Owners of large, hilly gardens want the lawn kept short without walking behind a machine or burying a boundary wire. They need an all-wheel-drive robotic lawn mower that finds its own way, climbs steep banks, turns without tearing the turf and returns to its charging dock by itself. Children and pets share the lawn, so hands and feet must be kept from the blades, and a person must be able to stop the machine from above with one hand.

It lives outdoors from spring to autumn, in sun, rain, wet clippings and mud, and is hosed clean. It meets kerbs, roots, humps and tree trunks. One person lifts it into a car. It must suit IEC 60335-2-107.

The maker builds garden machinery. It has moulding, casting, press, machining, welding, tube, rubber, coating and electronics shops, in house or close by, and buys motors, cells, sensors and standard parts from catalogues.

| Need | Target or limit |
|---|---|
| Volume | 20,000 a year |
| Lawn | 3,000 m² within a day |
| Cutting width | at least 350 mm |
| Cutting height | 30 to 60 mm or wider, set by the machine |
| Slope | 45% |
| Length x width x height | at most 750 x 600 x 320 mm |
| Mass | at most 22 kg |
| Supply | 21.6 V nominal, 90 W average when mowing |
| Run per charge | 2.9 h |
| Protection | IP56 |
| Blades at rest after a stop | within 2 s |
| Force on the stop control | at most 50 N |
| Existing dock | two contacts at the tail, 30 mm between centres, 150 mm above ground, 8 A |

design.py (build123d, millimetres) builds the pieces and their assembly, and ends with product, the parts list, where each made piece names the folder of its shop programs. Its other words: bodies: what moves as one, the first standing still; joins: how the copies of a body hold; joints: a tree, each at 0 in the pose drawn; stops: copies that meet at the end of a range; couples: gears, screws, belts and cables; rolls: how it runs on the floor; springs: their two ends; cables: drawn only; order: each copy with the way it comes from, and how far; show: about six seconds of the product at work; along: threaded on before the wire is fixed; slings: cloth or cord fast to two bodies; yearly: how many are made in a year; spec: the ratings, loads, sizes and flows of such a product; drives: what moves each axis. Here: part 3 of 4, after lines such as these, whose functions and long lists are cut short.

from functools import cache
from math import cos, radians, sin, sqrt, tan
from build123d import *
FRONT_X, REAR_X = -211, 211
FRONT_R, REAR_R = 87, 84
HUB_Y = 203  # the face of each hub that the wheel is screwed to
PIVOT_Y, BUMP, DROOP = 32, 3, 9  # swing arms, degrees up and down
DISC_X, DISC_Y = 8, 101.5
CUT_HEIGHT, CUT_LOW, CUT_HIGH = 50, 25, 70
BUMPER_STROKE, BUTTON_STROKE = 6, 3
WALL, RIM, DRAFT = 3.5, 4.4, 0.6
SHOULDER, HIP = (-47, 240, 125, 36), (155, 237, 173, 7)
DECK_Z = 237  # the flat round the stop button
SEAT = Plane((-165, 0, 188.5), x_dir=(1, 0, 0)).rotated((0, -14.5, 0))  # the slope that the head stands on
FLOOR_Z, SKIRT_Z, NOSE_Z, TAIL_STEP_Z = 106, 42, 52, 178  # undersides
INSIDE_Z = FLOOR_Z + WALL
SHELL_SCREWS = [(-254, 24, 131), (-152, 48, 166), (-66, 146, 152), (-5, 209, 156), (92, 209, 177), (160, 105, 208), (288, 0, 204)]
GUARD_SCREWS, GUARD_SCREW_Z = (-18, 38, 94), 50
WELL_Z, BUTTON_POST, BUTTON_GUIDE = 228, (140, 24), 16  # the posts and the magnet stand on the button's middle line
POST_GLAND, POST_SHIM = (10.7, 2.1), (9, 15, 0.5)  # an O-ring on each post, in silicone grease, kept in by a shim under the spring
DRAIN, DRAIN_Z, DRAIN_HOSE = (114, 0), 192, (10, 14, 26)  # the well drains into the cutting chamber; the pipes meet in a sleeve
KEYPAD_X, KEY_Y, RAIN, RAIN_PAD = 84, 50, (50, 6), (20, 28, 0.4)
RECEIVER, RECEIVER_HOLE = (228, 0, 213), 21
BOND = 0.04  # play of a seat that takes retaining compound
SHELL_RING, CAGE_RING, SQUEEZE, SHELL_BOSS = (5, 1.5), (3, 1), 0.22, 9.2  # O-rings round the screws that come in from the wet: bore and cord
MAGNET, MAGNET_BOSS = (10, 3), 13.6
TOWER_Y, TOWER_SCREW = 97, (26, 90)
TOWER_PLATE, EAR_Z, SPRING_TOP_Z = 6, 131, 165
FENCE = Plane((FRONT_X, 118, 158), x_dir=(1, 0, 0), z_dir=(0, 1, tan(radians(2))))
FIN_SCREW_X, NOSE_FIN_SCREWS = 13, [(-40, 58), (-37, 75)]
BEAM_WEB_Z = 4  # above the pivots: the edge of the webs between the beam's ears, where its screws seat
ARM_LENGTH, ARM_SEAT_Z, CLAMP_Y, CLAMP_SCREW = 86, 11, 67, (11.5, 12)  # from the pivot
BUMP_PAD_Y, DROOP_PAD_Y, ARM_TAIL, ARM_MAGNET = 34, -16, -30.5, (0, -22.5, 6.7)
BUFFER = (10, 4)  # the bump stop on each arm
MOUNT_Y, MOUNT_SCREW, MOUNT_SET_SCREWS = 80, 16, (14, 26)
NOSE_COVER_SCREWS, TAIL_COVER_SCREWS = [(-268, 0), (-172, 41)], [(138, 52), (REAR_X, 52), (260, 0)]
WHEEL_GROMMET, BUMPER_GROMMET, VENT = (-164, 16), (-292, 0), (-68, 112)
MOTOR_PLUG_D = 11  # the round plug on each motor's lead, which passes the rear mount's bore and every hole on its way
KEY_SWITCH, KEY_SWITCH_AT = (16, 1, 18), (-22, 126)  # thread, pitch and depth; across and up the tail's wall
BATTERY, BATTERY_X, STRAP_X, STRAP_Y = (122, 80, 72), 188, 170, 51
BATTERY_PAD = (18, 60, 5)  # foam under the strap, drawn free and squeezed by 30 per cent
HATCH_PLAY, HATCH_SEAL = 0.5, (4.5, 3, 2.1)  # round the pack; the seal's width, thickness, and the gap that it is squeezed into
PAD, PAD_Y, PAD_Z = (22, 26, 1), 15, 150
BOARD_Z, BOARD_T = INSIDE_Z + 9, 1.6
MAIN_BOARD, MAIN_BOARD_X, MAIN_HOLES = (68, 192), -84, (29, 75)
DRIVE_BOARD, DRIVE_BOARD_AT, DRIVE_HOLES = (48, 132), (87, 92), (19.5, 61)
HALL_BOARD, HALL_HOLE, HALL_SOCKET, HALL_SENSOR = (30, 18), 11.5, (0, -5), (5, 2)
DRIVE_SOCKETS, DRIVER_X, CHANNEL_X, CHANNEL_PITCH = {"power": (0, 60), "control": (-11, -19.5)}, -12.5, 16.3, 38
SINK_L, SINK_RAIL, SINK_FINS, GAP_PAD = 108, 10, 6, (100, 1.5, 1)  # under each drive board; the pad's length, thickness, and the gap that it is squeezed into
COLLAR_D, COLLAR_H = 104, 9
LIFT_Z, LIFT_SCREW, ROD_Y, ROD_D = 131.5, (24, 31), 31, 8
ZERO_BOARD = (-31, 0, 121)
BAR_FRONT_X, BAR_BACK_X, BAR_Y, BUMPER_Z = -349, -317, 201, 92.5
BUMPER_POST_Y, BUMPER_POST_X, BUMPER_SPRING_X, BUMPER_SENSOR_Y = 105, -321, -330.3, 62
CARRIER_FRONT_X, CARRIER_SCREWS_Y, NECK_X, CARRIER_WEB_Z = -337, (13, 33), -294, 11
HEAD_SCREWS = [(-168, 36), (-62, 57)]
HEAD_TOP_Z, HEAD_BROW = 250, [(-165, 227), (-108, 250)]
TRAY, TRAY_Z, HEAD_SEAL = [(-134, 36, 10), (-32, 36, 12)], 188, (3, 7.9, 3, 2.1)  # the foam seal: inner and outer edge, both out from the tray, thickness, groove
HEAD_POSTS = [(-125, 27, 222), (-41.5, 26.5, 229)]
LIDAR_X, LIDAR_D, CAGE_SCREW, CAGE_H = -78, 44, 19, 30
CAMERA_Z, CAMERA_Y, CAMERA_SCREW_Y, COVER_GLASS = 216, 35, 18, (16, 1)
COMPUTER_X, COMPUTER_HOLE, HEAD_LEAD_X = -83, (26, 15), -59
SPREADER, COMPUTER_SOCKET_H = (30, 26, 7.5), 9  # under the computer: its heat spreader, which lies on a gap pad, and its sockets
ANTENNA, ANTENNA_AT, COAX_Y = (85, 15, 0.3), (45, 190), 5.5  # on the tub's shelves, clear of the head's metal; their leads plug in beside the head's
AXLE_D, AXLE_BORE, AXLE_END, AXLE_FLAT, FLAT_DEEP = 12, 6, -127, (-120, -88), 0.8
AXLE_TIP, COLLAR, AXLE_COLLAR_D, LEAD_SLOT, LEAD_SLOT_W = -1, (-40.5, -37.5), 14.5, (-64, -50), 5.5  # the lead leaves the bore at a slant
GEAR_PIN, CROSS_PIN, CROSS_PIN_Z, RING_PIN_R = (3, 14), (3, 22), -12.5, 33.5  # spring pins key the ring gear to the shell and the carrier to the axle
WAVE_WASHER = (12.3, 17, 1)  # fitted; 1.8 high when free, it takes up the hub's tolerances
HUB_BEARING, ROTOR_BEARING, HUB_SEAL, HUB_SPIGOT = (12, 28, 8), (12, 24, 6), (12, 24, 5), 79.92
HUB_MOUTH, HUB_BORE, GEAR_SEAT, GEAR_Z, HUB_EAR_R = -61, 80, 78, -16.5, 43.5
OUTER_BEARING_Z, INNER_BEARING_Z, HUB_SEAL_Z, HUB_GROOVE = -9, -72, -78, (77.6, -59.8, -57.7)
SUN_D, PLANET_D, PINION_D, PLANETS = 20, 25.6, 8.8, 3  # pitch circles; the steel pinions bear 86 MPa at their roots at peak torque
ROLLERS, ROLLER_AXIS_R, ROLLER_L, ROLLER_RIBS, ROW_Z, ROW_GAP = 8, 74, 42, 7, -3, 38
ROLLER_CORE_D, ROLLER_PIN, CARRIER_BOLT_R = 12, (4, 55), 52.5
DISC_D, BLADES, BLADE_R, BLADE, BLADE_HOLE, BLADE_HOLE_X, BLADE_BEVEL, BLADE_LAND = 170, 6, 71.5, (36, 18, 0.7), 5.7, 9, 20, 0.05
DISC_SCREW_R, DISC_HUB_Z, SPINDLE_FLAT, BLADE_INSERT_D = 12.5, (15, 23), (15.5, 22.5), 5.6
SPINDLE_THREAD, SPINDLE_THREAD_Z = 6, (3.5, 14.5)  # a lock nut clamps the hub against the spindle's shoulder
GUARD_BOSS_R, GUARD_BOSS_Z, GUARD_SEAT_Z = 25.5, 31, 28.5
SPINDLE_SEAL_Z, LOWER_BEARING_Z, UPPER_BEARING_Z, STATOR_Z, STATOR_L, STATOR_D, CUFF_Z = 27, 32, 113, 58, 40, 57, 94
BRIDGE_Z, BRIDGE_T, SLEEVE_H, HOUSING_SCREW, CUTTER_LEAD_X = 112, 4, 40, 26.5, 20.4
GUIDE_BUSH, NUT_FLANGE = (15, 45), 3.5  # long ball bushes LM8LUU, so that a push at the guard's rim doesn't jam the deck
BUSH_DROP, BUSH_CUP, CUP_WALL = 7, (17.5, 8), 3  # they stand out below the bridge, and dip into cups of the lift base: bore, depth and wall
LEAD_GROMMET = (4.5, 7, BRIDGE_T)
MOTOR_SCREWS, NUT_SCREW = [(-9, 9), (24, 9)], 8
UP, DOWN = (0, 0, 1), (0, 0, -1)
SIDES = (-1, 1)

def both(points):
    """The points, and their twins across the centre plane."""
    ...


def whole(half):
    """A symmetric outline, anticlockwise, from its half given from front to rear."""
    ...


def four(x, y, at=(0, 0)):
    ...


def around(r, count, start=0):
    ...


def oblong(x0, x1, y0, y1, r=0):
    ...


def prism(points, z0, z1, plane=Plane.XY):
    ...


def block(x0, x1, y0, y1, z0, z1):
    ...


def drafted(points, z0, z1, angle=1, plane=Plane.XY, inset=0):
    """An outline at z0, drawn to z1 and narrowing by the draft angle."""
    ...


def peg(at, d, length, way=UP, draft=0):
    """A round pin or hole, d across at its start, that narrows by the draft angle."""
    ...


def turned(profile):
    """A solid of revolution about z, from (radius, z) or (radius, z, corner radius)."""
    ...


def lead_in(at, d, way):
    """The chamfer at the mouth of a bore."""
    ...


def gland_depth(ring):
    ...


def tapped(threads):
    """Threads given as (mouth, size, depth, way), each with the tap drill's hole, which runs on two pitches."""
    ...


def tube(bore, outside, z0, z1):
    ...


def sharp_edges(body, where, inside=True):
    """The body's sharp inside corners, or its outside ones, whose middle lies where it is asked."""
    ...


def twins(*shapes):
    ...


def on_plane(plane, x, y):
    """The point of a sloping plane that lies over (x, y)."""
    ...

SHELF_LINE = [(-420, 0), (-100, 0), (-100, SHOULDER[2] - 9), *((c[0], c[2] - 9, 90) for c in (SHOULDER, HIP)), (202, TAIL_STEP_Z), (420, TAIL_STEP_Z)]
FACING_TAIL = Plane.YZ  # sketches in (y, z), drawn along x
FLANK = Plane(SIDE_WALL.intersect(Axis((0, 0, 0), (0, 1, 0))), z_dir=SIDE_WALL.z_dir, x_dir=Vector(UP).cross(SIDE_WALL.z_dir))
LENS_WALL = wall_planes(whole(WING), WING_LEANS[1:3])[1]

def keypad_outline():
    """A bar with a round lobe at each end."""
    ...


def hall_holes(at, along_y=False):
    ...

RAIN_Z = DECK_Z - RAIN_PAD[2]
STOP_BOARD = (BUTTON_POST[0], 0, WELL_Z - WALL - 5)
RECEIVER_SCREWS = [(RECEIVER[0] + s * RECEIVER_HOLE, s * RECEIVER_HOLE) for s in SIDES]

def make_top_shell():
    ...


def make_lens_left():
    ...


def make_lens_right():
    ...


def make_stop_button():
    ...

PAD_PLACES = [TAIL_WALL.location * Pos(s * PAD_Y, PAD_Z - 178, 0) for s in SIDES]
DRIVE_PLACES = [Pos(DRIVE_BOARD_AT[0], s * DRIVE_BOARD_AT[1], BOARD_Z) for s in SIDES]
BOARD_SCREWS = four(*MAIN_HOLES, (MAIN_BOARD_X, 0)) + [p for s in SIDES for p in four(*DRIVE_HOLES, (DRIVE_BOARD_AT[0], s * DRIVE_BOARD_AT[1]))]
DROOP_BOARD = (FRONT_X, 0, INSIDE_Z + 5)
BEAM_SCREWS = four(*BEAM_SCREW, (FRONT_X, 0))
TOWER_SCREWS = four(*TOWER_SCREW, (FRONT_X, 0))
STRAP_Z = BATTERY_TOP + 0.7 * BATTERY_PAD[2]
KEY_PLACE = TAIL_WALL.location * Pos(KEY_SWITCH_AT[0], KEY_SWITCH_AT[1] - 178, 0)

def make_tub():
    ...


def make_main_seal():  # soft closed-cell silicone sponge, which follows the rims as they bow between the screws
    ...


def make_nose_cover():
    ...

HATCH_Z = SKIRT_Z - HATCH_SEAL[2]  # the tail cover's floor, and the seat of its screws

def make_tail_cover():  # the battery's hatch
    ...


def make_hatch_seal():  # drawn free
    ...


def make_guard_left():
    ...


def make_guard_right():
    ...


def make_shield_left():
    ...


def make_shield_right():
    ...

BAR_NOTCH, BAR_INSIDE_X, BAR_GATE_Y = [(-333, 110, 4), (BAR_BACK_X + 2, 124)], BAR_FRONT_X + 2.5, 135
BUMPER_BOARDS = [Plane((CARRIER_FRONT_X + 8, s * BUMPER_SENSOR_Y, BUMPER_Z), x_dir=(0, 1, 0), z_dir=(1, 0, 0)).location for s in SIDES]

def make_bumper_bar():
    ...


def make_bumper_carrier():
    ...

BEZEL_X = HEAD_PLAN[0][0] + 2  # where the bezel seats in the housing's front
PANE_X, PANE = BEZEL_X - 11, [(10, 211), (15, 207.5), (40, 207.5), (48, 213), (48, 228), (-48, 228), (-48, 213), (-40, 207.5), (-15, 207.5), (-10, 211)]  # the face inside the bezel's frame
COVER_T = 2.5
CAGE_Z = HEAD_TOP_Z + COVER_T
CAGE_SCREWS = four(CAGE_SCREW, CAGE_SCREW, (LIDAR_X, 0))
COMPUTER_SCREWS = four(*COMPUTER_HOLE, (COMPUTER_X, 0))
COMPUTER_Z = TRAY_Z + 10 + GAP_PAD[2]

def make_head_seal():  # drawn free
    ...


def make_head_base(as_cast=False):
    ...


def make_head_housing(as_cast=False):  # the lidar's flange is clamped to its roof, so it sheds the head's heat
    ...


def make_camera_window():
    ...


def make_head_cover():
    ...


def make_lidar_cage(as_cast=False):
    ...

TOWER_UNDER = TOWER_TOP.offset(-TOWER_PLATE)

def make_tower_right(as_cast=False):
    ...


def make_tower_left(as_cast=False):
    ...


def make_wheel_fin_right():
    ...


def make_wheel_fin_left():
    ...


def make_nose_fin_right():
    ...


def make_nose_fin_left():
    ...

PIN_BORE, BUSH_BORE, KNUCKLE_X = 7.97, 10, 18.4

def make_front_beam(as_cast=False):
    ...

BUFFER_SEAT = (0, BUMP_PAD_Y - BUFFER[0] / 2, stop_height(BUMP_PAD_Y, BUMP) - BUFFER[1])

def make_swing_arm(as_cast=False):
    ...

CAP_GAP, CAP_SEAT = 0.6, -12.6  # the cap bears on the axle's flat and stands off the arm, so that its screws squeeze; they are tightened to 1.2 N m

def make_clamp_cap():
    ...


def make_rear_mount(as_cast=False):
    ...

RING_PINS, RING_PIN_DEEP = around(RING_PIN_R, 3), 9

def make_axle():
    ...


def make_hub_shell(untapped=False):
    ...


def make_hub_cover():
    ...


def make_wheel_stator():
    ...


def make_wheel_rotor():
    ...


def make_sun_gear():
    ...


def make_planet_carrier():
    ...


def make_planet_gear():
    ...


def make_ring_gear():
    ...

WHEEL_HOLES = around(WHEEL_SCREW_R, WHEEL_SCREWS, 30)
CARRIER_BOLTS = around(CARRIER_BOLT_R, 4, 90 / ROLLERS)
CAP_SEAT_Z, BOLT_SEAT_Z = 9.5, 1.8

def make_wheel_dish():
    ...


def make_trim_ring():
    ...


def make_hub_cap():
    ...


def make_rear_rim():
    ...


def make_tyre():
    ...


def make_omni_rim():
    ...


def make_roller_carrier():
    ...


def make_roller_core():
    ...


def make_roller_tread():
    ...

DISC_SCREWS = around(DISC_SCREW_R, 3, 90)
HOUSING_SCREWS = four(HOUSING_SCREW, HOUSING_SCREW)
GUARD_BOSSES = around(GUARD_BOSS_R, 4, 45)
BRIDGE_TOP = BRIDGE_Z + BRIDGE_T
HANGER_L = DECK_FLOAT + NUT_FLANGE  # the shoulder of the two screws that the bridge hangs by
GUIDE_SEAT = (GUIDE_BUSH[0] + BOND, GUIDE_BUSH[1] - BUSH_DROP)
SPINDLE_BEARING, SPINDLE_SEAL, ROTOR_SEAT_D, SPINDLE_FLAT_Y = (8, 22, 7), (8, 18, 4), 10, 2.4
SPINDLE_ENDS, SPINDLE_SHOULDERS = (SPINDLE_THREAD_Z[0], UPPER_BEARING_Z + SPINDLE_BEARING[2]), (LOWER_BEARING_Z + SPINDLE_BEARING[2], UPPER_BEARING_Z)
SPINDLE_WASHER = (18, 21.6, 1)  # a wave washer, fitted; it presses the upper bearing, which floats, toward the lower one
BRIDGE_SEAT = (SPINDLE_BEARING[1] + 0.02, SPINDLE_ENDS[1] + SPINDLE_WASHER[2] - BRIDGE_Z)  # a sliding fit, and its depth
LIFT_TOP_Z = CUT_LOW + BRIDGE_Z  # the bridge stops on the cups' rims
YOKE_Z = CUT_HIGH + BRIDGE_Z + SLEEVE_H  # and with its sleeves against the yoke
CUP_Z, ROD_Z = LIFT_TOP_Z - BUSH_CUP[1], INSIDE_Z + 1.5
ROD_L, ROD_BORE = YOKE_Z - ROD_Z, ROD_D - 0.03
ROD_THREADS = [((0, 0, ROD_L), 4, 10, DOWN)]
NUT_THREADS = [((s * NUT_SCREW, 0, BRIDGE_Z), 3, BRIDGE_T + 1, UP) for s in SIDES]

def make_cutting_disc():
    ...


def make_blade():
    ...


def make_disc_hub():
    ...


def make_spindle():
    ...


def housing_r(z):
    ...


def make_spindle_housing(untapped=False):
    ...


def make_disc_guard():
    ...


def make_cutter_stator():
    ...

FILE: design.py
@cache
def make_lift_bridge(as_cast=False):
    z0, z1 = BRIDGE_Z, BRIDGE_TOP
    plan = whole([(-47.5, 8.5, 4), (-18, 10, 6), (-18, 58, 10), (-33, 69, 6), (-33, DISC_Y + 33, 7), (33, DISC_Y + 33, 7), (33, 69, 6), (18, 58, 10)])
    with BuildPart() as bridge:
        add(drafted(plan, z0, z1, 3))
        add(twins(peg((0, DISC_Y, z0 + 1), 30, 10.5, UP, 2), peg((0, ROD_Y, z0 + 1), GUIDE_BUSH[0] + 6.4, SLEEVE_H - 1, UP, 1.5),
                  turned([(25.5, z0), (25.8, z0 - 3), (STATOR_D / 2 + 0.25, z0 - 3), (STATOR_D / 2 + 0.4, z0)]).moved(Pos(0, DISC_Y, 0))))
        add(twins(*[prism([(0, z0 + 1), (DISC_Y - 5, z0 + 1), (DISC_Y - 5, z1 + 6), (ROD_Y + 10, z1 + 16), (0, z1 + 16)], -20, 20, FACING_TAIL) & drafted(oblong(x - 1.8, x + 1.8, -1, DISC_Y), z0, z1 + 17, 2) for x in (-14.5, 14.5)]))
        add([peg((ZERO_BOARD[0] - DISC_X, 0, z0 + 1), MAGNET_BOSS + 0.6, BRIDGE_T, UP, 3), *twins(drafted(oblong(-14, 14, DISC_Y - 12, DISC_Y - 5), z0 + 1, z1 + 6, 2))])
        add(twins(peg((0, DISC_Y, z0), 15, 13, UP, 2), peg((0, ROD_Y, z0), ROD_D + 5, SLEEVE_H + 1, UP, 2), peg((CUTTER_LEAD_X, DISC_Y, z0), LEAD_GROMMET[1], BRIDGE_T, UP, -2)), mode=Mode.SUBTRACT)
        # Each cutter's lead is laid in from the edge, with its plug on
        gap = oblong(CUTTER_LEAD_X, 36, DISC_Y - 2.4, DISC_Y + 2.4)
        add(twins(drafted(gap, z0, z1 + 1, -2), drafted(gap, z0, z0 - 4, -2)), mode=Mode.SUBTRACT)
        add([peg((x, y + s * DISC_Y, z0), 4.4, 5, UP, -2) for x, y in HOUSING_SCREWS for s in SIDES] + [peg((0, 0, z0), 10.8, 5, UP, -2)], mode=Mode.SUBTRACT)
        add([peg((ZERO_BOARD[0] - DISC_X, 0, z0 + MAGNET[1]), MAGNET[0] + 0.1, 4, DOWN, -3), *twins(lead_in((0, DISC_Y, z0), SPINDLE_BEARING[1], UP), lead_in((0, ROD_Y, z0), GUIDE_SEAT[0], UP))], mode=Mode.SUBTRACT)
        if not as_cast:
            add(twins(peg((0, DISC_Y, z0), *BRIDGE_SEAT), peg((0, ROD_Y, z0), *GUIDE_SEAT)) + tapped(NUT_THREADS), mode=Mode.SUBTRACT)
    return bridge.part


@cache
def make_lift_base(as_cast=False):
    with BuildPart() as base:
        add(drafted(oblong(-29, 30, -40, 40, 5), LIFT_Z, LIFT_Z + 3.5, 3))
        cup = [peg((0, ROD_Y, LIFT_Z), BUSH_CUP[0] + 2 * CUP_WALL, length, way, 3) for length, way in ((LIFT_TOP_Z - LIFT_Z, UP), (LIFT_Z - CUP_Z + CUP_WALL, DOWN))]
        add(twins(*cup, peg((0, ROD_Y, LIFT_Z), 15.5, LIFT_Z - ROD_Z, DOWN, 2)))
        add([peg((x, y, LIFT_Z), 4.4, 4, UP, -2) for x, y in four(*LIFT_SCREW)] + [peg((x, y, LIFT_Z), 3.3, 4, UP, -2) for x, y in both(MOTOR_SCREWS)], mode=Mode.SUBTRACT)
        add([peg((0, 0, LIFT_Z), 12, 4, UP, -3), *twins(peg((0, ROD_Y, LIFT_TOP_Z), *BUSH_CUP, DOWN, 3), lead_in((0, ROD_Y, CUP_Z), ROD_BORE, DOWN))], mode=Mode.SUBTRACT)
        fillet(sharp_edges(base.part, lambda p: p.Z < LIFT_Z - 1), 0.8)
        if not as_cast:
            add(twins(peg((0, ROD_Y, ROD_Z - 1), ROD_BORE, 30)), mode=Mode.SUBTRACT)
    return base.part


@cache
def make_guide_rod():
    r = ROD_D / 2
    with BuildPart() as rod:
        add(turned([(0, 0), (r - 0.5, 0), (r, 0.5), (r, ROD_L - 0.5), (r - 0.5, ROD_L), (0, ROD_L)]))
        add(tapped(ROD_THREADS), mode=Mode.SUBTRACT)
    return rod.part


YOKE, YOKE_HOLE = (22, 2 * ROD_Y + 18, 2), 10


@cache
def make_lift_yoke():
    with BuildPart() as yoke:
        with BuildSketch():
            RectangleRounded(YOKE[0], YOKE[1], 5)
            Circle(YOKE_HOLE / 2, mode=Mode.SUBTRACT)
            with Locations(*both([(0, ROD_Y)])):
                Circle(2.25, mode=Mode.SUBTRACT)
        extrude(amount=YOKE[2])
    return yoke.part


BOOT_T = 1.4


@cache
def make_cutter_boot():  # its sleeve and cuff are drawn free; the collar band lies in a groove of the sleeve
    low, top, r, groove = INSIDE_Z, CUT_HEIGHT + CUFF_Z, housing_r(CUFF_Z) - 0.1, COLLAR_D / 2 + BOOT_T
    with BuildPart() as boot:
        add(turned([(COLLAR_D / 2 - 0.25, low, 1.2), (55.5, low), (55.5, low + 1.9), (groove + 0.1, low + 1.9), (groove, low + 7), (groove + 0.8, low + 7), (groove + 0.8, low + 8), (groove - 0.1, low + COLLAR_H + 2), (51.2, low + 26), (49.3, low + 26), (47.2, low + 15), (46.6, low + 15), (44.2, low + 32), (42.3, low + 32),
                    (40.2, low + 22), (39.4, low + 22), (r + BOOT_T, top + 0.5), (r + BOOT_T + 0.2, top + 10), (r + 0.2, top + 10), (r, top), (38.6, low + 20.6), (41.3, low + 20.6), (43, low + 30), (43.3, low + 30),
                    (45.4, low + 13.6), (48.3, low + 13.6), (50, low + 24), (50.2, low + 24), (COLLAR_D / 2 - 0.45, low + COLLAR_H + 2)]))
    return boot.part


# ---------------------------------------------------------------- stamped pieces and boards

STRAP = (20, 2 * STRAP_Y + 16, 2)


@cache
def make_battery_strap():
    with BuildPart() as strap:
        with BuildSketch():
            RectangleRounded(STRAP[0], STRAP[1], 5)
            with Locations(*both([(0, STRAP_Y)])):
                Circle(2.25, mode=Mode.SUBTRACT)
        extrude(amount=STRAP[2])
    return strap.part


def sink_section():
    """Across a drive board: a foot on the tub's floor, a rail under the drivers, and fins that clear the clipped leads."""
    floor, rail, edge = INSIDE_Z - BOARD_Z, DRIVER_X + SINK_RAIL / 2, DRIVE_BOARD[0] / 2 - 1
    fins = [p for x in (edge - 5 * k for k in range(SINK_FINS)) for p in ((x, floor + 2), (x, floor + 5), (x - 1.6, floor + 5), (x - 1.6, floor + 2))]
    return [(rail - SINK_RAIL, floor), (edge, floor), *fins[1:], (rail, floor + 2), (rail, -GAP_PAD[2]), (rail - SINK_RAIL, -GAP_PAD[2])]


@cache
def make_heat_sink():
    with BuildPart() as sink:
        with BuildSketch(Plane.XZ):
            Polygon(*sink_section(), align=None)
        extrude(amount=SINK_L / 2, both=True)
    return sink.part


@cache
def make_charging_pad():
    with BuildPart() as pad:
        with BuildSketch():
            RectangleRounded(PAD[0], PAD[1], 3)
        extrude(amount=PAD[2])
    return pad.part


def bare_board(size, holes, d):
    with BuildPart() as board:
        with BuildSketch():
            RectangleRounded(*size, 2)
            with Locations(*holes):
                Circle(d / 2, mode=Mode.SUBTRACT)
        extrude(amount=BOARD_T)
    return board.part


def make_main_board():
    return bare_board(MAIN_BOARD, four(*MAIN_HOLES), 3.2)


def make_drive_board():
    return bare_board(DRIVE_BOARD, four(*DRIVE_HOLES), 3.2)


def make_hall_board():
    return bare_board(HALL_BOARD, hall_holes((0, 0)), 2.7)


# ---------------------------------------------------------------- springs and bought parts

# The wheel spring (6.3 N/mm) gives 66 N with the arm level, which carries the mower. The arm droops 4.5 degrees when it climbs
# 45 per cent, 7.5 on 80, and reaches its stop at 9 only when the wheel hangs.
WHEEL_SPRING = (22, 2.5, SPRING_TOP_Z - FRONT_R - ARM_SEAT_Z)  # outside, wire, fitted length
RETURN_SPRING = (11.5, 0.9, 16.2)
TWIN_Y, BATTERY_SOCKET = 1.6, (20, 10)  # the bumper's leads in their grommet; the pack's socket, behind its middle and over its top


def revolved(profile):
    with BuildPart() as part:
        add(turned(profile))
    return part.part


def make_ring(bore, outside, z0, z1):
    return revolved(oblong(bore / 2, outside / 2, z0, z1))


def make_wheel_spring():
    return make_ring(WHEEL_SPRING[0] - 2 * WHEEL_SPRING[1], WHEEL_SPRING[0], 0, WHEEL_SPRING[2])


def make_return_spring():
    return make_ring(RETURN_SPRING[0] - 2 * RETURN_SPRING[1], RETURN_SPRING[0], 0, RETURN_SPRING[2])


@cache
def make_screw(kind, d, length):
    """Socket cap, button head, or pan head for plastics."""
    head, high, edge, key = {"cap": (1.5 * d + 1, d, 0.3, 0.8 * d), "button": (1.9 * d, 0.55 * d, 0.5 * d, 0.62 * d), "tapping": (1.9 * d, 0.83 * d, 0.35 * d, 0.6 * d)}[kind]
    point = [(0.1 * d, -length), (d / 2, 0.8 * d - length)] if kind == "tapping" else [(0.39 * d, -length), (d / 2, 0.12 * d - length)]
    with BuildPart() as screw:
        add(turned([(0, -length), *point, (d / 2, 0), (head / 2, 0), (head / 2, high, edge), (0, high)]))
        add(prism(around(key / 2 / cos(radians(30)), 6), 0.45 * high, high), mode=Mode.SUBTRACT)
    return screw.part


@cache
def make_set_screw(d, length):
    with BuildPart() as screw:
        add(turned([(0, -length), (0.4 * d, -length), (d / 2, 0.1 * d - length), (d / 2, 0), (0, 0)]))
        add(prism(around(d / 4 / cos(radians(30)), 6), -d / 2, 0), mode=Mode.SUBTRACT)
    return screw.part


@cache
def make_nut(d, flats, high):
    with BuildPart() as nut:
        add(prism(around(flats / 2 / cos(radians(30)), 6), 0, 0.8 * d))
        add(tube(d, flats - 0.5, 0, high))
        add(peg((0, 0, 0), d, high), mode=Mode.SUBTRACT)
    return nut.part


def make_pin(d, length):
    return revolved([(0, 0), (0.4 * d, 0), (d / 2, 0.1 * d), (d / 2, length - 0.1 * d), (0.4 * d, length), (0, length)])


def make_pane():
    return revolved(oblong(0, COVER_GLASS[0] / 2, 0, COVER_GLASS[1]))


def make_buffer():
    return revolved(oblong(0, BUFFER[0] / 2, 0, BUFFER[1]))


def make_magnet():
    r, high = MAGNET[0] / 2, MAGNET[1]
    return revolved([(0, 0), (r - 0.15, 0), (r, 0.15), (r, high - 0.15), (r - 0.15, high), (0, high)])


def make_bearing(bore, outside, width):
    """Inner and outer ring; the outer one carries the balls and seals."""
    shoulder = bore + 0.32 * (outside - bore)
    return make_ring(bore, shoulder, 0, width), revolved([(shoulder / 2 + 0.1, 0.3), (outside / 2 - 2, 0.3), (outside / 2 - 2, 0), (outside / 2, 0), (outside / 2, width), (outside / 2 - 2, width), (outside / 2 - 2, width - 0.3), (shoulder / 2 + 0.1, width - 0.3)])


def make_lip_seal(bore, outside, width):
    return revolved([(bore / 2 + 0.6, 0), (outside / 2 + 0.02, 0), (outside / 2 + 0.02, width), (outside / 2 - 1.2, width), (outside / 2 - 1.2, 1.2), (bore / 2 + 1.6, 1.2), (bore / 2 + 1.4, width - 1), (bore / 2, width - 1), (bore / 2, width - 2)])


def make_cable_bung(hole, length):
    """A rubber plug round a lead of 4.5, drawn free; its lips stand out of its bore."""
    body, lip = hole / 2 - 0.2, hole / 2 + 0.2
    lips = [p for z in (length / 4, 3 * length / 4) for p in ((body, z - 1), (lip, z - 0.5), (lip, z + 0.5), (body, z + 1))]
    return revolved([(2.25, 0), (body, 0), *lips, (body, length), (2.25, length)])


def make_o_ring(bore, cord):
    with BuildPart() as ring:
        Torus((bore + cord) / 2, cord / 2)
    return ring.part


def make_flange_bush(length):
    return revolved([(4.03, 1), (7.5, 1), (7.5, 0), (5.04, 0), (5.04, 1 - length), (4.03, 1 - length)])


def make_grommet(bore, hole=9, wall=WALL):
    r = hole / 2
    return revolved([(bore / 2, -2.5), (r - 0.5, -2.5), (r + 0.7, -0.6), (r + 0.7, 0), (r, 0), (r, wall), (1.4 * r, wall), (1.4 * r, wall + 1.5, 1), (bore / 2, wall + 1.5)])


def make_twin_grommet():
    with BuildPart() as grommet:
        add([make_grommet(5), peg((0, 0, -2.5), 6, WALL + 4)])
        add([peg((0, s * TWIN_Y, -3), 2, WALL + 5) for s in SIDES], mode=Mode.SUBTRACT)
    return grommet.part


def make_battery_pad():
    with BuildPart() as pad:
        Box(*BATTERY_PAD, align=(Align.CENTER, Align.CENTER, Align.MAX))
    return pad.part


def make_gap_pad(size=(SINK_RAIL, GAP_PAD[0])):
    with BuildPart() as pad:
        Box(*size, GAP_PAD[1], align=(Align.CENTER, Align.CENTER, Align.MIN))
    return pad.part


def make_antenna():
    with BuildPart() as antenna:
        Box(*ANTENNA, align=(Align.CENTER, Align.CENTER, Align.MIN))
    return antenna.part


def make_bumper_sensor():
    with BuildPart() as sensor:
        add([prism(oblong(-HALL_BOARD[0] / 2, HALL_BOARD[0] / 2, -5, 5, 3), 0, BOARD_T), prism(oblong(-8, 8, -8, 8, 2), 0, BOARD_T + 4.3)])
        add([peg((x, y, 0), 2.7, BOARD_T) for x, y in hall_holes((0, 0))], mode=Mode.SUBTRACT)
    return sensor.part


def make_key_switch():
    r, deep = KEY_SWITCH[0] / 2, KEY_SWITCH[2]
    return revolved([(0, -deep), (r - 2, -deep), (r - 2, -12), (r, -12), (r, 0), (r + 2, 0), (r + 2, 2.5, 1), (4.55, 2.5), (4.55, -8), (0, -8)])


def make_key():
    with BuildPart() as key:
        add([peg((0, 0, -8), 9, 11), prism(oblong(-8, 8, 2.8, 17, 3), -1.5, 1.5, Plane.XZ)])
    return key.part


def make_key_nut():
    with BuildPart() as nut:
        add(prism(around(11, 6), 0, 3))
        add(peg((0, 0, 0), KEY_SWITCH[0], 3), mode=Mode.SUBTRACT)
    return nut.part


def make_hanger_screw():
    with BuildPart() as screw:
        add(turned([(0, -4), (1.2, -4), (1.5, -3.7), (1.5, 0), (2, 0), (2, HANGER_L), (3, HANGER_L), (3, HANGER_L + 3, 0.3), (0, HANGER_L + 3)]))
        add(prism(around(1.15, 6), HANGER_L + 1, HANGER_L + 3), mode=Mode.SUBTRACT)
    return screw.part


def make_vent():
    with BuildPart() as vent:
        add([make_grommet(5), peg((0, 0, 0), 6, 0.3)])  # the membrane
    return vent.part


def make_blade_screw():
    with BuildPart() as screw:
        add(turned([(0, -7), (1.6, -7), (2, -6.6), (2, 0), (2.75, 0), (2.75, 1.1), (4.6, 1.1), (4.6, 3.3, 1.6), (0, 3.3)]))
        add(prism(around(1.45, 6), 1.8, 3.3), mode=Mode.SUBTRACT)
    return screw.part


def make_lift_motor():
    with BuildPart() as motor:
        add([prism(oblong(-15, 31, -16, 16, 3), -21.5, 0), peg((31, 3, -9.6), 24, 31, (1, 0, 0)), peg((62, 3, -9.6), 20, 9, (1, 0, 0))])
        add([peg((0, 0, 0), 6.1, 12, DOWN)] + [peg((x, y, 0), 3, 7, DOWN) for x, y in both(MOTOR_SCREWS)], mode=Mode.SUBTRACT)
    return motor.part


def make_lift_shaft():
    with BuildPart() as shaft:
        add(peg((0, 0, -11.9), 6, 19.9))
        add(block(2.5, 4, -4, 4, 0.5, 9), mode=Mode.SUBTRACT)
    return shaft.part


def make_lead_screw():
    with BuildPart() as screw:
        add(turned([(0, 0.5), (5, 0.5), (5, 9), (4, 9), (4, YOKE_Z + 3 - LIFT_Z), (0, YOKE_Z + 3 - LIFT_Z)]))
        add(peg((0, 0, 0), 6.04, 8) - block(2.52, 4, -4, 4, 0, 9), mode=Mode.SUBTRACT)
    return screw.part


def make_lead_nut():
    with BuildPart() as nut:
        add(turned([(4.04, 0), (11, 0), (11, NUT_FLANGE), (5.1, NUT_FLANGE), (5.1, 15), (4.04, 15)]))
        add([peg((x, y, 0), 4.3, 4) for x, y in around(NUT_SCREW, 4)], mode=Mode.SUBTRACT)
    return nut.part


def make_battery():
    length, width, high = BATTERY
    with BuildPart() as pack:
        add([prism(oblong(-length / 2, length / 2, -width / 2, width / 2, 8), z, z + 12) for z in (0, high - 12)])
        add([peg((19.6 * (i - 2.5), 19.2 * (j - 1.5), 3), 18.4, 65) for i in range(6) for j in range(4)])
        add([prism(oblong(2, 56, -26, 26, 3), high, high + 6), block(4, BATTERY_SOCKET[0], -8, 8, high + 6, high + BATTERY_SOCKET[1] + 4)])  # protection board and its socket
    return pack.part


def make_keypad():
    with BuildPart() as keypad:
        add(drafted(keypad_outline(), DECK_Z - 0.4, DECK_Z + 0.2, 0, inset=0.2))
        add([peg((x, y, DECK_Z), 13, 0.6, UP, 60) for x, y in both([(KEYPAD_X + 11, KEY_Y), (KEYPAD_X - 2, 10)])])
    return keypad.part


def make_receiver():
    with BuildPart() as receiver:
        add([prism(oblong(-25, 25, -25, 25, 3), -BOARD_T, 0), prism(oblong(-12.5, 12.5, -12.5, 12.5, 2), 0, 7), block(-11, 11, -9, 9, -4.5, -BOARD_T), block(-25, -19, -6, 6, -6, -BOARD_T)])
        add([peg((s * RECEIVER_HOLE, s * RECEIVER_HOLE, 0), 3.2, 2, DOWN) for s in SIDES], mode=Mode.SUBTRACT)
    return receiver.part


def make_lidar():
    ceiling = -2 * COVER_T
    with BuildPart() as lidar:
        add(turned([(0, -28), (LIDAR_D / 2, -28, 2), (LIDAR_D / 2, 4.5), (21.5, 4.5), (21.5, 26, 21), (0, 26)]))
        add(prism(oblong(-23.5, 23.5, -23.5, 23.5, 4), ceiling - 3, ceiling))
        add([peg((x, y, ceiling), 3.3, 4, DOWN) for x, y in four(CAGE_SCREW, CAGE_SCREW)], mode=Mode.SUBTRACT)
    return lidar.part


def make_camera():
    with BuildPart() as camera:
        add(prism(oblong(-42, 42, -7.5, 7.5, 2), 0, 7, FACING_TAIL))
        add([peg((0, y, 0), 12, 7, (-1, 0, 0)) for y in (-CAMERA_Y, CAMERA_Y)])
        add([peg((0, y, 0), 2.4, 8, (1, 0, 0)) for y in (-CAMERA_SCREW_Y, CAMERA_SCREW_Y)], mode=Mode.SUBTRACT)
    return camera.part


def make_computer():
    with BuildPart() as computer:
        add([prism(oblong(-30, 30, -21, 21, 3), 0, BOARD_T), block(-16, 14, -14, 14, BOARD_T, 4.5), block(-29, -22, -9, 9, BOARD_T, 6), block(20, 28, -7.5, 7.5, -COMPUTER_SOCKET_H, 0)])
        Box(*SPREADER, align=(Align.CENTER, Align.CENTER, Align.MAX))
        add([peg((x, y, 0), 3.2, 2) for x, y in four(*COMPUTER_HOLE)], mode=Mode.SUBTRACT)
    return computer.part


# ---------------------------------------------------------------- places

def into(point, way=DOWN):
    """The place of a screw whose head bears at the point and whose shank goes that way."""
    return Plane(point, z_dir=-Vector(way)).location


def each(frames, *places):
    return [frame * place for frame in frames for place in places]


def at_z(z):
    return Pos(0, 0, z)


STANDING = Rot(0, 0, 90)  # from the mower's own frame to the floor's, where its nose points to -y
FLIP = Rot(180, 0, 0)
WHEELS = ["front left", "front right", "rear left", "rear right"]
HUBS = [Plane((x, s * HUB_Y, z), x_dir=(-s, 0, 0), z_dir=(0, s, 0)).location for x, z in ((FRONT_X, FRONT_R), (REAR_X, REAR_R)) for s in SIDES]
FRONT_HUBS, REAR_HUBS = HUBS[:2], HUBS[2:]
PLANET_PLACES = each(HUBS, *[Pos(x, y, 0) for x, y in around((SUN_D + PLANET_D) / 2, PLANETS)])
MOUNTS = each(REAR_HUBS, at_z(MOUNT_Y - HUB_Y))
ARMS = [Pos(FRONT_X, s * PIVOT_Y, FRONT_R) * Rot(0, 0, 90 - 90 * s) for s in SIDES]
ROWS = [at_z(ROW_Z), at_z(ROW_Z - ROW_GAP) * Rot(0, 0, 180 / ROLLERS)]
ROLLER_PLACES = each(each(FRONT_HUBS, *ROWS), *[Rot(0, 0, 360 * k / ROLLERS) * Pos(ROLLER_AXIS_R, 0, 0) * Rot(90, 0, 0) for k in range(ROLLERS)])
DECK = Pos(DISC_X, 0, CUT_HEIGHT)
SPINDLES = [DECK * Pos(0, s * DISC_Y, 0) for s in SIDES]
DISCS = [SPINDLES[0], SPINDLES[1] * Rot(0, 0, 180 / BLADES)]
BLADE_PIVOTS = each(DISCS, *[Rot(0, 0, 360 * k / BLADES) * Pos(BLADE_R, 0, 0) for k in range(BLADES)])
LIFT = Pos(DISC_X, 0, 0)


def across(plane):
    """The place of the mirrored piece on the other side."""
    flip = lambda v: (v.X, -v.Y, v.Z)
    return Plane(flip(plane.origin), x_dir=flip(plane.x_dir), z_dir=flip(plane.z_dir))


def paired(plane, spots, z, way):
    """Screws at (x, y) of a plane, and those of the mirrored side."""
    return [into(plane.from_local_coords((x, y, z)), plane.z_dir * way) for x, y in spots] + [into(across(plane).from_local_coords((x, -y, z)), across(plane).z_dir * way) for x, y in spots]


HALL_PLACES = [*BUMPER_BOARDS, Pos(*DROOP_BOARD) * Rot(0, 0, 90), Pos(*ZERO_BOARD) * Rot(0, 0, -90), Pos(*STOP_BOARD) * Rot(0, 0, 90) * FLIP]
BUMPER_POSTS = [(BUMPER_POST_X, s * BUMPER_POST_Y, BUMPER_Z) for s in SIDES]
BUTTON_POSTS = [(x, y, WELL_Z - BUTTON_GUIDE) for x, y in both([BUTTON_POST])]
POST_ENDS = [into(p, (-1, 0, 0)) for p in BUMPER_POSTS]
BUTTON_ENDS = [into(p, UP) for p in BUTTON_POSTS]
MAGNETS = [into((BAR_INSIDE_X, s * BUMPER_SENSOR_Y, BUMPER_Z), (-1, 0, 0)) for s in SIDES]
MAGNETS += [ARMS[0] * Pos(*ARM_MAGNET), ARMS[1] * Pos(*ARM_MAGNET) * at_z(MAGNET[1]) * FLIP]  # north is up on the left arm and down on the right, so that their signals add
MAGNETS += [Pos(ZERO_BOARD[0], 0, CUT_HEIGHT + BRIDGE_Z), Pos(*STOP_BOARD[:2], WELL_Z + BUTTON_STROKE + 0.5)]
SHELF = Plane((SHOULDER[0], 0, SHELF_LINE[3][1] + WALL), x_dir=(HIP[0] - SHOULDER[0], 0, HIP[2] - SHOULDER[2]), z_dir=(SHOULDER[2] - HIP[2], 0, HIP[0] - SHOULDER[0]))
ANTENNA_PLACES = [Plane(on_plane(SHELF, x, y), SHELF.x_dir, SHELF.z_dir).location for x, y in both([ANTENNA_AT])]
GEAR_PINS = each(HUBS, *[Pos(x, y, GEAR_Z + RING_PIN_DEEP - 0.5 - GEAR_PIN[1]) for x, y in RING_PINS])

if __name__ == "__main__":
    copies = lambda piece, places: [STANDING * place * piece for place in places]
    tapping = lambda d, length, places: copies(make_screw("tapping", d, length), places)
    hub_inner, hub_outer = make_bearing(*HUB_BEARING)
    rotor_inner, rotor_outer = make_bearing(*ROTOR_BEARING)
    spindle_inner, spindle_outer = make_bearing(*SPINDLE_BEARING)
    hub_bearings = each(HUBS, at_z(OUTER_BEARING_Z), at_z(INNER_BEARING_Z))
    spindle_bearings = each(SPINDLES, at_z(LOWER_BEARING_Z), at_z(UPPER_BEARING_Z))
    assembly = Compound(children=[
        STANDING * make_tub(),  # Tub-1
        STANDING * make_main_seal(),  # Main seal-1
        STANDING * make_top_shell(),  # Top shell-1
        *tapping(3.9, 16, [into((x, y, z - WALL), UP) for x, y, z in both(SHELL_SCREWS)]),  # Shell screw
        *copies(make_o_ring(*SHELL_RING), [Pos(x, y, z - gland_depth(SHELL_RING) / 2) for x, y, z in both(SHELL_SCREWS)]),  # Shell O-ring
        STANDING * LENS_WALL.offset(-0.5).location * make_lens_left(),  # Left lens-1
        STANDING * across(LENS_WALL).offset(-0.5).location * make_lens_right(),  # Right lens-1
        STANDING * make_stop_button(),  # Stop button-1
        *copies(make_o_ring(8, 1.5), [Pos(x, y, WELL_Z - POST_SHIM[2] - POST_GLAND[1] / 2) for x, y, _ in BUTTON_POSTS]),  # Post O-ring
        *copies(make_ring(*POST_SHIM[:2], -POST_SHIM[2], 0), [Pos(x, y, WELL_Z) for x, y, _ in BUTTON_POSTS]),  # Post shim
        *copies(make_ring(4.3, 12, 0, 1), BUTTON_ENDS),  # Button washer
        *tapping(3.9, 13, each(BUTTON_ENDS, at_z(1))),  # Button screw
        STANDING * Pos(*DRAIN, DRAIN_Z) * make_ring(*DRAIN_HOSE[:2], -DRAIN_HOSE[2] / 2, DRAIN_HOSE[2] / 2),  # Drain sleeve-1
        STANDING * make_keypad(),  # Keypad-1
        *copies(make_screw("button", 3, 10), [into((x, y, RAIN_Z)) for x, y in both([RAIN])]),  # Rain electrode
        *copies(make_nut(3, 5.5, 2.4), [into((x, y, DECK_Z - WALL), UP) for x, y in both([RAIN])]),  # Electrode nut
        STANDING * Pos(*RECEIVER) * make_receiver(),  # RTK receiver-1
        *tapping(2.9, 9.5, [into((x, y, RECEIVER[2] - BOARD_T), UP) for x, y in RECEIVER_SCREWS]),  # Receiver screw
        STANDING * make_nose_cover(),  # Nose cover-1
        STANDING * make_tail_cover(),  # Tail cover-1
        STANDING * at_z(SKIRT_Z - HATCH_SEAL[1]) * make_hatch_seal(),  # Hatch seal-1
        *tapping(3.9, 13, [into((x, y, z), UP) for spots, z in ((NOSE_COVER_SCREWS, FLOOR_Z - WALL), (TAIL_COVER_SCREWS, HATCH_Z - 0.1)) for x, y in both(spots)]),  # Cover screw
        STANDING * FLANK.location * make_guard_left(),  # Left guard-1
        STANDING * across(FLANK).location * make_guard_right(),  # Right guard-1
        STANDING * FLANK.location * make_shield_left(),  # Left shield-1
        STANDING * across(FLANK).location * make_shield_right(),  # Right shield-1
        *tapping(3.9, 16, paired(FLANK, [(x, GUARD_SCREW_Z) for x in GUARD_SCREWS], -6, 1)),  # Guard screw
        STANDING * make_bumper_carrier(),  # Bumper carrier-1
        *tapping(3.9, 13, [into((NECK_X - 2.5, s * y, BUMPER_Z), (1, 0, 0)) for y in CARRIER_SCREWS_Y for s in SIDES]),  # Carrier screw
        STANDING * make_bumper_bar(),  # Bumper bar-1
        *copies(make_return_spring(), [into((BAR_INSIDE_X, y, z), (-1, 0, 0)) for _, y, z in BUMPER_POSTS] + [Pos(x, y, WELL_Z) for x, y, _ in BUTTON_POSTS]),  # Return spring
        *copies(make_ring(3.2, 9, 0, 0.8), POST_ENDS),  # Post washer
        *tapping(2.9, 9.5, each(POST_ENDS, at_z(0.8))),  # Post screw
        *copies(make_magnet(), MAGNETS),  # Magnet
        *copies(make_bumper_sensor(), HALL_PLACES[:2]),  # Bumper sensor
        *copies(make_hall_board(), HALL_PLACES[2:]),  # Hall board
        *tapping(2.2, 6.5, each(HALL_PLACES, *[Pos(x, y, BOARD_T) for x, y in hall_holes((0, 0))])),  # Sensor screw
        STANDING * SEAT.offset(-HEAD_SEAL[3]).location * make_head_seal(),  # Head seal-1

        STANDING * make_head_base(),  # Head base-1
        *tapping(3.9, 13, [into(on_plane(SEAT, x, y) + (0, 0, 2.4)) for x, y in both(HEAD_SCREWS)]),  # Head screw
        STANDING * make_head_housing(),  # Head housing-1
        *copies(make_screw("cap", 3, 12), [into((x, y, z - 2.5), UP) for x, y, z in both(HEAD_POSTS)]),  # Housing screw
        STANDING * make_head_cover(),  # Head cover-1
        STANDING * make_camera_window(),  # Camera window-1
        *copies(make_pane(), [into((PANE_X + COVER_GLASS[1], s * CAMERA_Y, CAMERA_Z + 1), (1, 0, 0)) for s in SIDES]),  # Cover glass
        STANDING * Pos(BEZEL_X - 1, 0, CAMERA_Z + 1) * make_camera(),  # Stereo camera-1
        *tapping(2.2, 13, [into((BEZEL_X + 6, s * CAMERA_SCREW_Y, CAMERA_Z + 1), (-1, 0, 0)) for s in SIDES]),  # Camera screw
        STANDING * Pos(LIDAR_X, 0, CAGE_Z) * make_lidar(),  # Lidar-1
        STANDING * Pos(LIDAR_X, 0, HEAD_TOP_Z - 0.9) * make_o_ring(LIDAR_D, 1.5),  # Lidar O-ring-1
        *copies(make_o_ring(*CAGE_RING), [Pos(x, y, HEAD_TOP_Z - COVER_T + gland_depth(CAGE_RING) / 2) for x, y in CAGE_SCREWS]),  # Cage O-ring
        STANDING * Pos(LIDAR_X, 0, CAGE_Z) * make_lidar_cage(),  # Lidar cage-1
        *copies(make_screw("cap", 3, 12), [into((x, y, CAGE_Z - 8), UP) for x, y in CAGE_SCREWS]),  # Cage screw
        STANDING * Pos(COMPUTER_X, 0, COMPUTER_Z - SPREADER[2] - GAP_PAD[2]) * make_gap_pad(SPREADER[:2]),  # Computer pad-1
        STANDING * Pos(COMPUTER_X, 0, COMPUTER_Z) * make_computer(),  # Vision computer-1
        *copies(make_screw("button", 3, 6), [into((x, y, COMPUTER_Z + BOARD_T)) for x, y in COMPUTER_SCREWS]),  # Computer screw
        STANDING * make_tower_left(),  # Left tower-1
        STANDING * make_tower_right(),  # Right tower-1
        *tapping(3.9, 25, [into(on_plane(TOWER_UNDER, x, y) + (0, 0, 5.5)) for x, y in TOWER_SCREWS[:2]]),  # Short tower screw
        *tapping(3.9, 38, [into(on_plane(TOWER_UNDER, x, y) + (0, 0, 5.5)) for x, y in TOWER_SCREWS[2:]]),  # Long tower screw
        STANDING * across(FENCE).location * make_wheel_fin_left(),  # Left wheel fin-1
        STANDING * FENCE.location * make_wheel_fin_right(),  # Right wheel fin-1
        STANDING * across(TOWER_UNDER).location * make_nose_fin_left(),  # Left nose fin-1
        STANDING * TOWER_UNDER.location * make_nose_fin_right(),  # Right nose fin-1
        *copies(make_screw("button", 3, 8), paired(across(FENCE), [(s * FIN_SCREW_X, 0) for s in SIDES], 2.4, -1) + paired(across(TOWER_UNDER), [(x, -y) for x, y in NOSE_FIN_SCREWS], -3.4, 1)),  # Fin screw
        *copies(make_wheel_spring(), each(ARMS, Pos(0, TOWER_Y - PIVOT_Y, ARM_SEAT_Z))),  # Wheel spring
        STANDING * Pos(FRONT_X, 0, FRONT_R) * make_front_beam(),  # Front beam-1
        *tapping(3.9, 25, [into((x, y, FRONT_R + BEAM_WEB_Z), UP) for x, y in BEAM_SCREWS]),  # Beam screw
        *copies(make_swing_arm(), ARMS),  # Swing arm
        *copies(make_buffer(), each(ARMS, Pos(*BUFFER_SEAT))),  # Bump stop
        *copies(make_flange_bush(10), each(ARMS, *[into((s * KNUCKLE_X, 0, 0), (-s, 0, 0)) for s in SIDES])),  # Pivot bush
        *copies(make_pin(8, 50), each(ARMS, into((-25, 0, 0), (-1, 0, 0)))),  # Pivot pin
        *copies(make_clamp_cap(), each(ARMS, Pos(0, CLAMP_Y, 0))),  # Clamp cap
        *copies(make_screw("cap", 4, 20), each(ARMS, *[into((x, y, CAP_SEAT), UP) for x, y in four(*CLAMP_SCREW, (0, CLAMP_Y))])),  # Clamp screw
        *copies(make_rear_mount(), MOUNTS),  # Rear mount
        *tapping(3.9, 16, each(MOUNTS, *[Pos(x, y, 4) for x, y in four(MOUNT_SCREW, MOUNT_SCREW)])),  # Mount screw
        *copies(make_set_screw(6, 8), each(MOUNTS, *[into((0, FLAT_DEEP - AXLE_D / 2 - 8, z), (0, 1, 0)) for z in MOUNT_SET_SCREWS])),  # Axle set screw
        *copies(make_axle(), HUBS),  # Axle
        *copies(make_cable_bung(AXLE_BORE, 8), each(HUBS, at_z(AXLE_END))),  # Axle bung
        *copies(make_cable_bung(20.2, 6), each(MOUNTS, at_z(-12))),  # Tub bung
        *copies(make_wheel_stator(), HUBS),  # Wheel stator
        *copies(make_wheel_rotor(), HUBS),  # Wheel rotor
        *copies(rotor_inner, each(HUBS, at_z(COLLAR[1]))),  # Rotor bearing inner ring
        *copies(rotor_outer, each(HUBS, at_z(COLLAR[1]))),  # Rotor bearing outer ring
        *copies(make_sun_gear(), HUBS),  # Sun gear
        *copies(make_planet_carrier(), HUBS),  # Planet carrier
        *copies(make_planet_gear(), PLANET_PLACES),  # Planet gear
        *copies(make_ring_gear(), HUBS),  # Ring gear
        *copies(make_pin(GEAR_PIN[0] + 0.04, GEAR_PIN[1]), GEAR_PINS),  # Gear pin
        *copies(make_pin(CROSS_PIN[0] + 0.04, CROSS_PIN[1]), each(HUBS, into((0, CROSS_PIN[1] / 2, CROSS_PIN_Z), (0, 1, 0)))),  # Cross pin
        *copies(make_ring(*WAVE_WASHER[:2], -WAVE_WASHER[2], 0), each(HUBS, at_z(OUTER_BEARING_Z))),  # Wave washer
        *copies(make_hub_shell(), HUBS),  # Hub shell
        *copies(make_hub_cover(), HUBS),  # Hub cover
        *copies(hub_inner, hub_bearings),  # Hub bearing inner ring
        *copies(hub_outer, hub_bearings),  # Hub bearing outer ring
        *copies(make_lip_seal(*HUB_SEAL), each(HUBS, at_z(HUB_SEAL_Z))),  # Hub seal
        *copies(make_o_ring(77.5, 1.5), each(HUBS, at_z((HUB_GROOVE[1] + HUB_GROOVE[2]) / 2))),  # Hub O-ring
        *copies(make_screw("cap", 3, 10), each(HUBS, *[into((x, y, HUB_MOUTH - 3), UP) for x, y in around(HUB_EAR_R, 6)])),  # Hub screw
        *copies(make_omni_rim(), each(FRONT_HUBS, ROWS[0])),  # Omni rim
        *copies(make_roller_carrier(), each(FRONT_HUBS, ROWS[0] * FLIP, ROWS[1], ROWS[1] * FLIP)),  # Roller carrier
        *copies(make_screw("cap", 4, 65), each(FRONT_HUBS, *[Pos(x, y, ROW_Z + BOLT_SEAT_Z) for x, y in CARRIER_BOLTS])),  # Carrier bolt
        *copies(make_nut(4, 7, 5), each(FRONT_HUBS, *[into((x, y, ROW_Z - 1.5 * ROW_GAP), UP) for x, y in CARRIER_BOLTS])),  # Carrier nut
        *copies(make_roller_core(), ROLLER_PLACES),  # Roller core
        *copies(make_roller_tread(), ROLLER_PLACES),  # Roller tread
        *copies(make_pin(*ROLLER_PIN), each(ROLLER_PLACES, at_z(-ROLLER_PIN[1] / 2))),  # Roller pin
        *copies(make_rear_rim(), REAR_HUBS),  # Rear rim
        *copies(make_tyre(), REAR_HUBS),  # Tyre
        *copies(make_wheel_dish(), HUBS),  # Wheel dish
        *copies(make_trim_ring(), HUBS),  # Trim ring
        *copies(make_hub_cap(), HUBS),  # Hub cap
        *copies(make_screw("button", 4, 16), each(HUBS, *[Pos(x, y, CAP_SEAT_Z) for x, y in WHEEL_HOLES])),  # Wheel screw
        STANDING * LIFT * make_lift_base(),  # Lift base-1
        *tapping(3.9, 16, each([LIFT], *[Pos(x, y, LIFT_Z + 3.5) for x, y in four(*LIFT_SCREW)])),  # Lift screw
        STANDING * LIFT * at_z(LIFT_Z) * make_lift_motor(),  # Lift motor-1
        STANDING * LIFT * at_z(LIFT_Z) * make_lift_shaft(),  # Lift motor shaft-1
        *copies(make_screw("button", 3, 8), each([LIFT], *[Pos(x, y, LIFT_Z + 3.5) for x, y in both(MOTOR_SCREWS)])),  # Motor screw
        STANDING * LIFT * at_z(LIFT_Z) * make_lead_screw(),  # Lead screw-1
        STANDING * DECK * at_z(BRIDGE_TOP + HANGER_L) * FLIP * make_lead_nut(),  # Lead nut-1
        *copies(make_hanger_screw(), each([DECK], *[Pos(s * NUT_SCREW, 0, BRIDGE_TOP) for s in SIDES])),  # Nut screw
        *copies(make_guide_rod(), each([LIFT], *[Pos(0, s * ROD_Y, ROD_Z) for s in SIDES])),  # Guide rod
        *copies(make_ring(ROD_D + 0.04, GUIDE_BUSH[0], -GUIDE_BUSH[1], 0), each([DECK], *[Pos(0, s * ROD_Y, BRIDGE_Z + GUIDE_SEAT[1]) for s in SIDES])),  # Guide bush
        STANDING * LIFT * at_z(YOKE_Z) * make_lift_yoke(),  # Lift yoke-1
        *copies(make_screw("button", 4, 10), each([LIFT], *[Pos(0, s * ROD_Y, YOKE_Z + YOKE[2]) for s in SIDES])),  # Yoke screw
        STANDING * DECK * make_lift_bridge(),  # Lift bridge-1
        *copies(make_spindle_housing(), SPINDLES),  # Spindle housing
        *copies(make_screw("button", 4, 10), each(SPINDLES, *[Pos(x, y, BRIDGE_TOP) for x, y in HOUSING_SCREWS])),  # Bridge screw
        *copies(make_cutter_stator(), SPINDLES),  # Cutter stator
        *copies(make_ring(ROTOR_SEAT_D + BOND, 28, STATOR_Z, STATOR_Z + STATOR_L), DISCS),  # Cutter rotor
        *copies(make_spindle(), DISCS),  # Spindle
        *copies(spindle_inner, spindle_bearings),  # Spindle bearing inner ring
        *copies(spindle_outer, spindle_bearings),  # Spindle bearing outer ring
        *copies(make_ring(*SPINDLE_WASHER[:2], 0, SPINDLE_WASHER[2]), each(SPINDLES, at_z(SPINDLE_ENDS[1]))),  # Spindle wave washer
        *copies(make_lip_seal(*SPINDLE_SEAL), each(SPINDLES, at_z(SPINDLE_SEAL_Z))),  # Spindle seal
        *copies(make_cutter_boot(), [Pos(DISC_X, s * DISC_Y, 0) for s in SIDES]),  # Cutter boot
        *copies(make_ring(COLLAR_D + 2 * BOOT_T, COLLAR_D + 2 * BOOT_T + 1.4, 0, 5), [Pos(DISC_X, s * DISC_Y, INSIDE_Z + 1.95) for s in SIDES]),  # Collar band
        *copies(make_ring(2 * (housing_r(CUFF_Z) + BOOT_T), 2 * (housing_r(CUFF_Z) + BOOT_T) + 1.4, 0, 5), each(SPINDLES, at_z(CUFF_Z + 3))),  # Cuff band
        *copies(make_disc_hub(), DISCS),  # Disc hub
        *copies(make_set_screw(4, 12), each(DISCS, into((0, -SPINDLE_FLAT_Y - 12, sum(DISC_HUB_Z) / 2), (0, 1, 0)))),  # Hub set screw
        *copies(make_nut(SPINDLE_THREAD, 10, 7), each(DISCS, into((0, 0, DISC_HUB_Z[0] - 3), UP))),  # Spindle nut
        *copies(make_disc_guard(), [SPINDLES[0] * Rot(0, 0, 180), SPINDLES[1]]),  # Disc guard
        *copies(make_screw("button", 4, 10), each(SPINDLES, *[into((x, y, GUARD_SEAT_Z), UP) for x, y in GUARD_BOSSES])),  # Disc guard screw
        *copies(make_cutting_disc(), DISCS),  # Cutting disc
        *copies(make_screw("button", 4, 10), each(DISCS, *[into((x, y, DISC_HUB_Z[0] - 3), UP) for x, y in DISC_SCREWS])),  # Disc screw
        *copies(make_ring(4, BLADE_INSERT_D, -8, 0), each(BLADE_PIVOTS, into((0, 0, 1), UP))),  # Blade insert
        *copies(make_blade(), each(BLADE_PIVOTS, Pos(BLADE_HOLE_X, 0, 0))),  # Blade
        *copies(make_blade_screw(), each(BLADE_PIVOTS, into((0, 0, 1), UP))),  # Blade screw
        STANDING * Pos(BATTERY_X, 0, SKIRT_Z) * make_battery(),  # Battery-1
        STANDING * Pos(STRAP_X, 0, STRAP_Z) * make_battery_strap(),  # Battery strap-1
        STANDING * Pos(STRAP_X, 0, STRAP_Z) * make_battery_pad(),  # Battery pad-1
        *tapping(3.9, 13, [Pos(STRAP_X, s * STRAP_Y, STRAP_Z + STRAP[2]) for s in SIDES]),  # Strap screw
        *copies(make_charging_pad(), PAD_PLACES),  # Charging pad
        STANDING * KEY_PLACE * make_key_switch(),  # Key switch-1
        STANDING * KEY_PLACE * make_key(),  # Safety key-1
        STANDING * KEY_PLACE * at_z(-WALL - 0.1) * FLIP * make_key_nut(),  # Key switch nut-1
        *copies(make_antenna(), ANTENNA_PLACES),  # Antenna
        *copies(make_heat_sink(), DRIVE_PLACES),  # Heat sink
        *copies(make_gap_pad(), each(DRIVE_PLACES, Pos(DRIVER_X, 0, -GAP_PAD[2]))),  # Gap pad
        STANDING * Pos(MAIN_BOARD_X, 0, BOARD_Z) * make_main_board(),  # Main board-1
        *copies(make_drive_board(), DRIVE_PLACES),  # Drive board
        *tapping(2.9, 9.5, [Pos(x, y, BOARD_Z + BOARD_T) for x, y in BOARD_SCREWS]),  # Board screw
        *copies(make_grommet(4.5, MOTOR_PLUG_D + 1), [Pos(x, y, FLOOR_Z) for x, y in both([WHEEL_GROMMET])]),  # Grommet
        STANDING * Pos(*BUMPER_GROMMET, FLOOR_Z) * make_twin_grommet(),  # Twin grommet-1
        *copies(make_grommet(*LEAD_GROMMET), each(SPINDLES, Pos(CUTTER_LEAD_X, 0, BRIDGE_Z))),  # Lead grommet
        STANDING * Pos(*VENT, FLOOR_Z) * make_vent(),  # Vent-1
    ])

def made(finish, material, folder):
    return {"folder": folder, "material": material, "finish": finish}


def bought(name, finish=None, material=None, grams=None, **more):
    return {"bought": name, **({"finish": finish, "material": material, "grams": grams} if finish else {}), **more}


WHITE, BLACK, GREY = "#f2f2f0 plastic", "#1b1b1d plastic", "#85878a paint"
MADE = {
    "Tub": ("#232325 plastic", "PC-ABS"), "Main seal": ("#b8bcc0 rubber", "foam"), "Top shell": (WHITE, "ASA"),
    "Left lens": ("#a3141c plastic", "PC"), "Right lens": ("#a3141c plastic", "PC"), "Stop button": ("#94121f plastic", "PC"),
    "Nose cover": (BLACK, "PP"), "Tail cover": (BLACK, "PP-GF30"), "Hatch seal": ("black rubber", "foam"), "Left guard": ("#e8591a plastic", "PP"), "Right guard": ("#e8591a plastic", "PP"),
    "Left shield": (BLACK, "PP"), "Right shield": (BLACK, "PP"), "Bumper carrier": (BLACK, "PA6-GF30"), "Bumper bar": (WHITE, "ASA"),
    "Return spring": ("stainless steel", "stainless steel 304"), "Wheel spring": ("#c0181c paint", "spring steel"),
    "Head seal": ("black rubber", "foam"), "Head base": (GREY, "aluminium A380"), "Head housing": ("#55565a paint", "aluminium A380"),
    "Head cover": (WHITE, "ASA"), "Camera window": ("#0c0c0e plastic", "PC"), "Lidar cage": (GREY, "aluminium A380"),
    "Left tower": (GREY, "aluminium A380"), "Right tower": (GREY, "aluminium A380"), "Left wheel fin": ("clear", "PC"), "Right wheel fin": ("clear", "PC"),
    "Left nose fin": ("#56585c plastic", "PC"), "Right nose fin": ("#56585c plastic", "PC"),
    "Front beam": ("aluminium", "aluminium A380"), "Swing arm": ("aluminium", "aluminium A380"), "Clamp cap": ("aluminium", "aluminium A380"), "Rear mount": ("aluminium", "aluminium A380"),
    "Axle": ("stainless steel", "stainless steel 303"), "Hub shell": ("#202022 paint", "aluminium A380"), "Hub cover": ("#202022 paint", "aluminium A380"),
    "Omni rim": (BLACK, "PA6-GF30"), "Roller carrier": (BLACK, "PA6-GF30"), "Roller core": (BLACK, "PA6"), "Roller tread": ("black rubber", "TPU"),
    "Rear rim": (BLACK, "PP-GF30"), "Tyre": ("black rubber", "rubber NR"), "Wheel dish": ("#0e0e10 plastic", "ASA"), "Trim ring": ("#d8d8d6 plastic", "ASA"), "Hub cap": ("#38393a plastic", "ASA"),
    "Lift base": ("aluminium", "aluminium A380"), "Guide rod": ("steel", "hardened shaft steel"), "Lift yoke": ("zinc steel", "galvanised steel DX51D"),
    "Lift bridge": ("aluminium", "aluminium A380"), "Spindle housing": ("aluminium", "aluminium A380"), "Spindle": ("stainless steel", "stainless steel 303"),
    "Cutter boot": ("black rubber", "rubber EPDM"), "Disc hub": ("aluminium", "aluminium 6061-T6"), "Cutting disc": ("#2c2d2f plastic", "PA6-GF30"), "Blade": ("stainless steel", "stainless steel 420"),
    "Disc guard": (BLACK, "PP-GF30"), "Heat sink": ("aluminium", "aluminium 6063-T6"), "Battery strap": ("zinc steel", "galvanised steel DX51D"), "Charging pad": ("nickel", "brass C260"),
    "Main board": ("#14602f plastic", "FR4"), "Drive board": ("#14602f plastic", "FR4"), "Hall board": ("#14602f plastic", "FR4"),
}
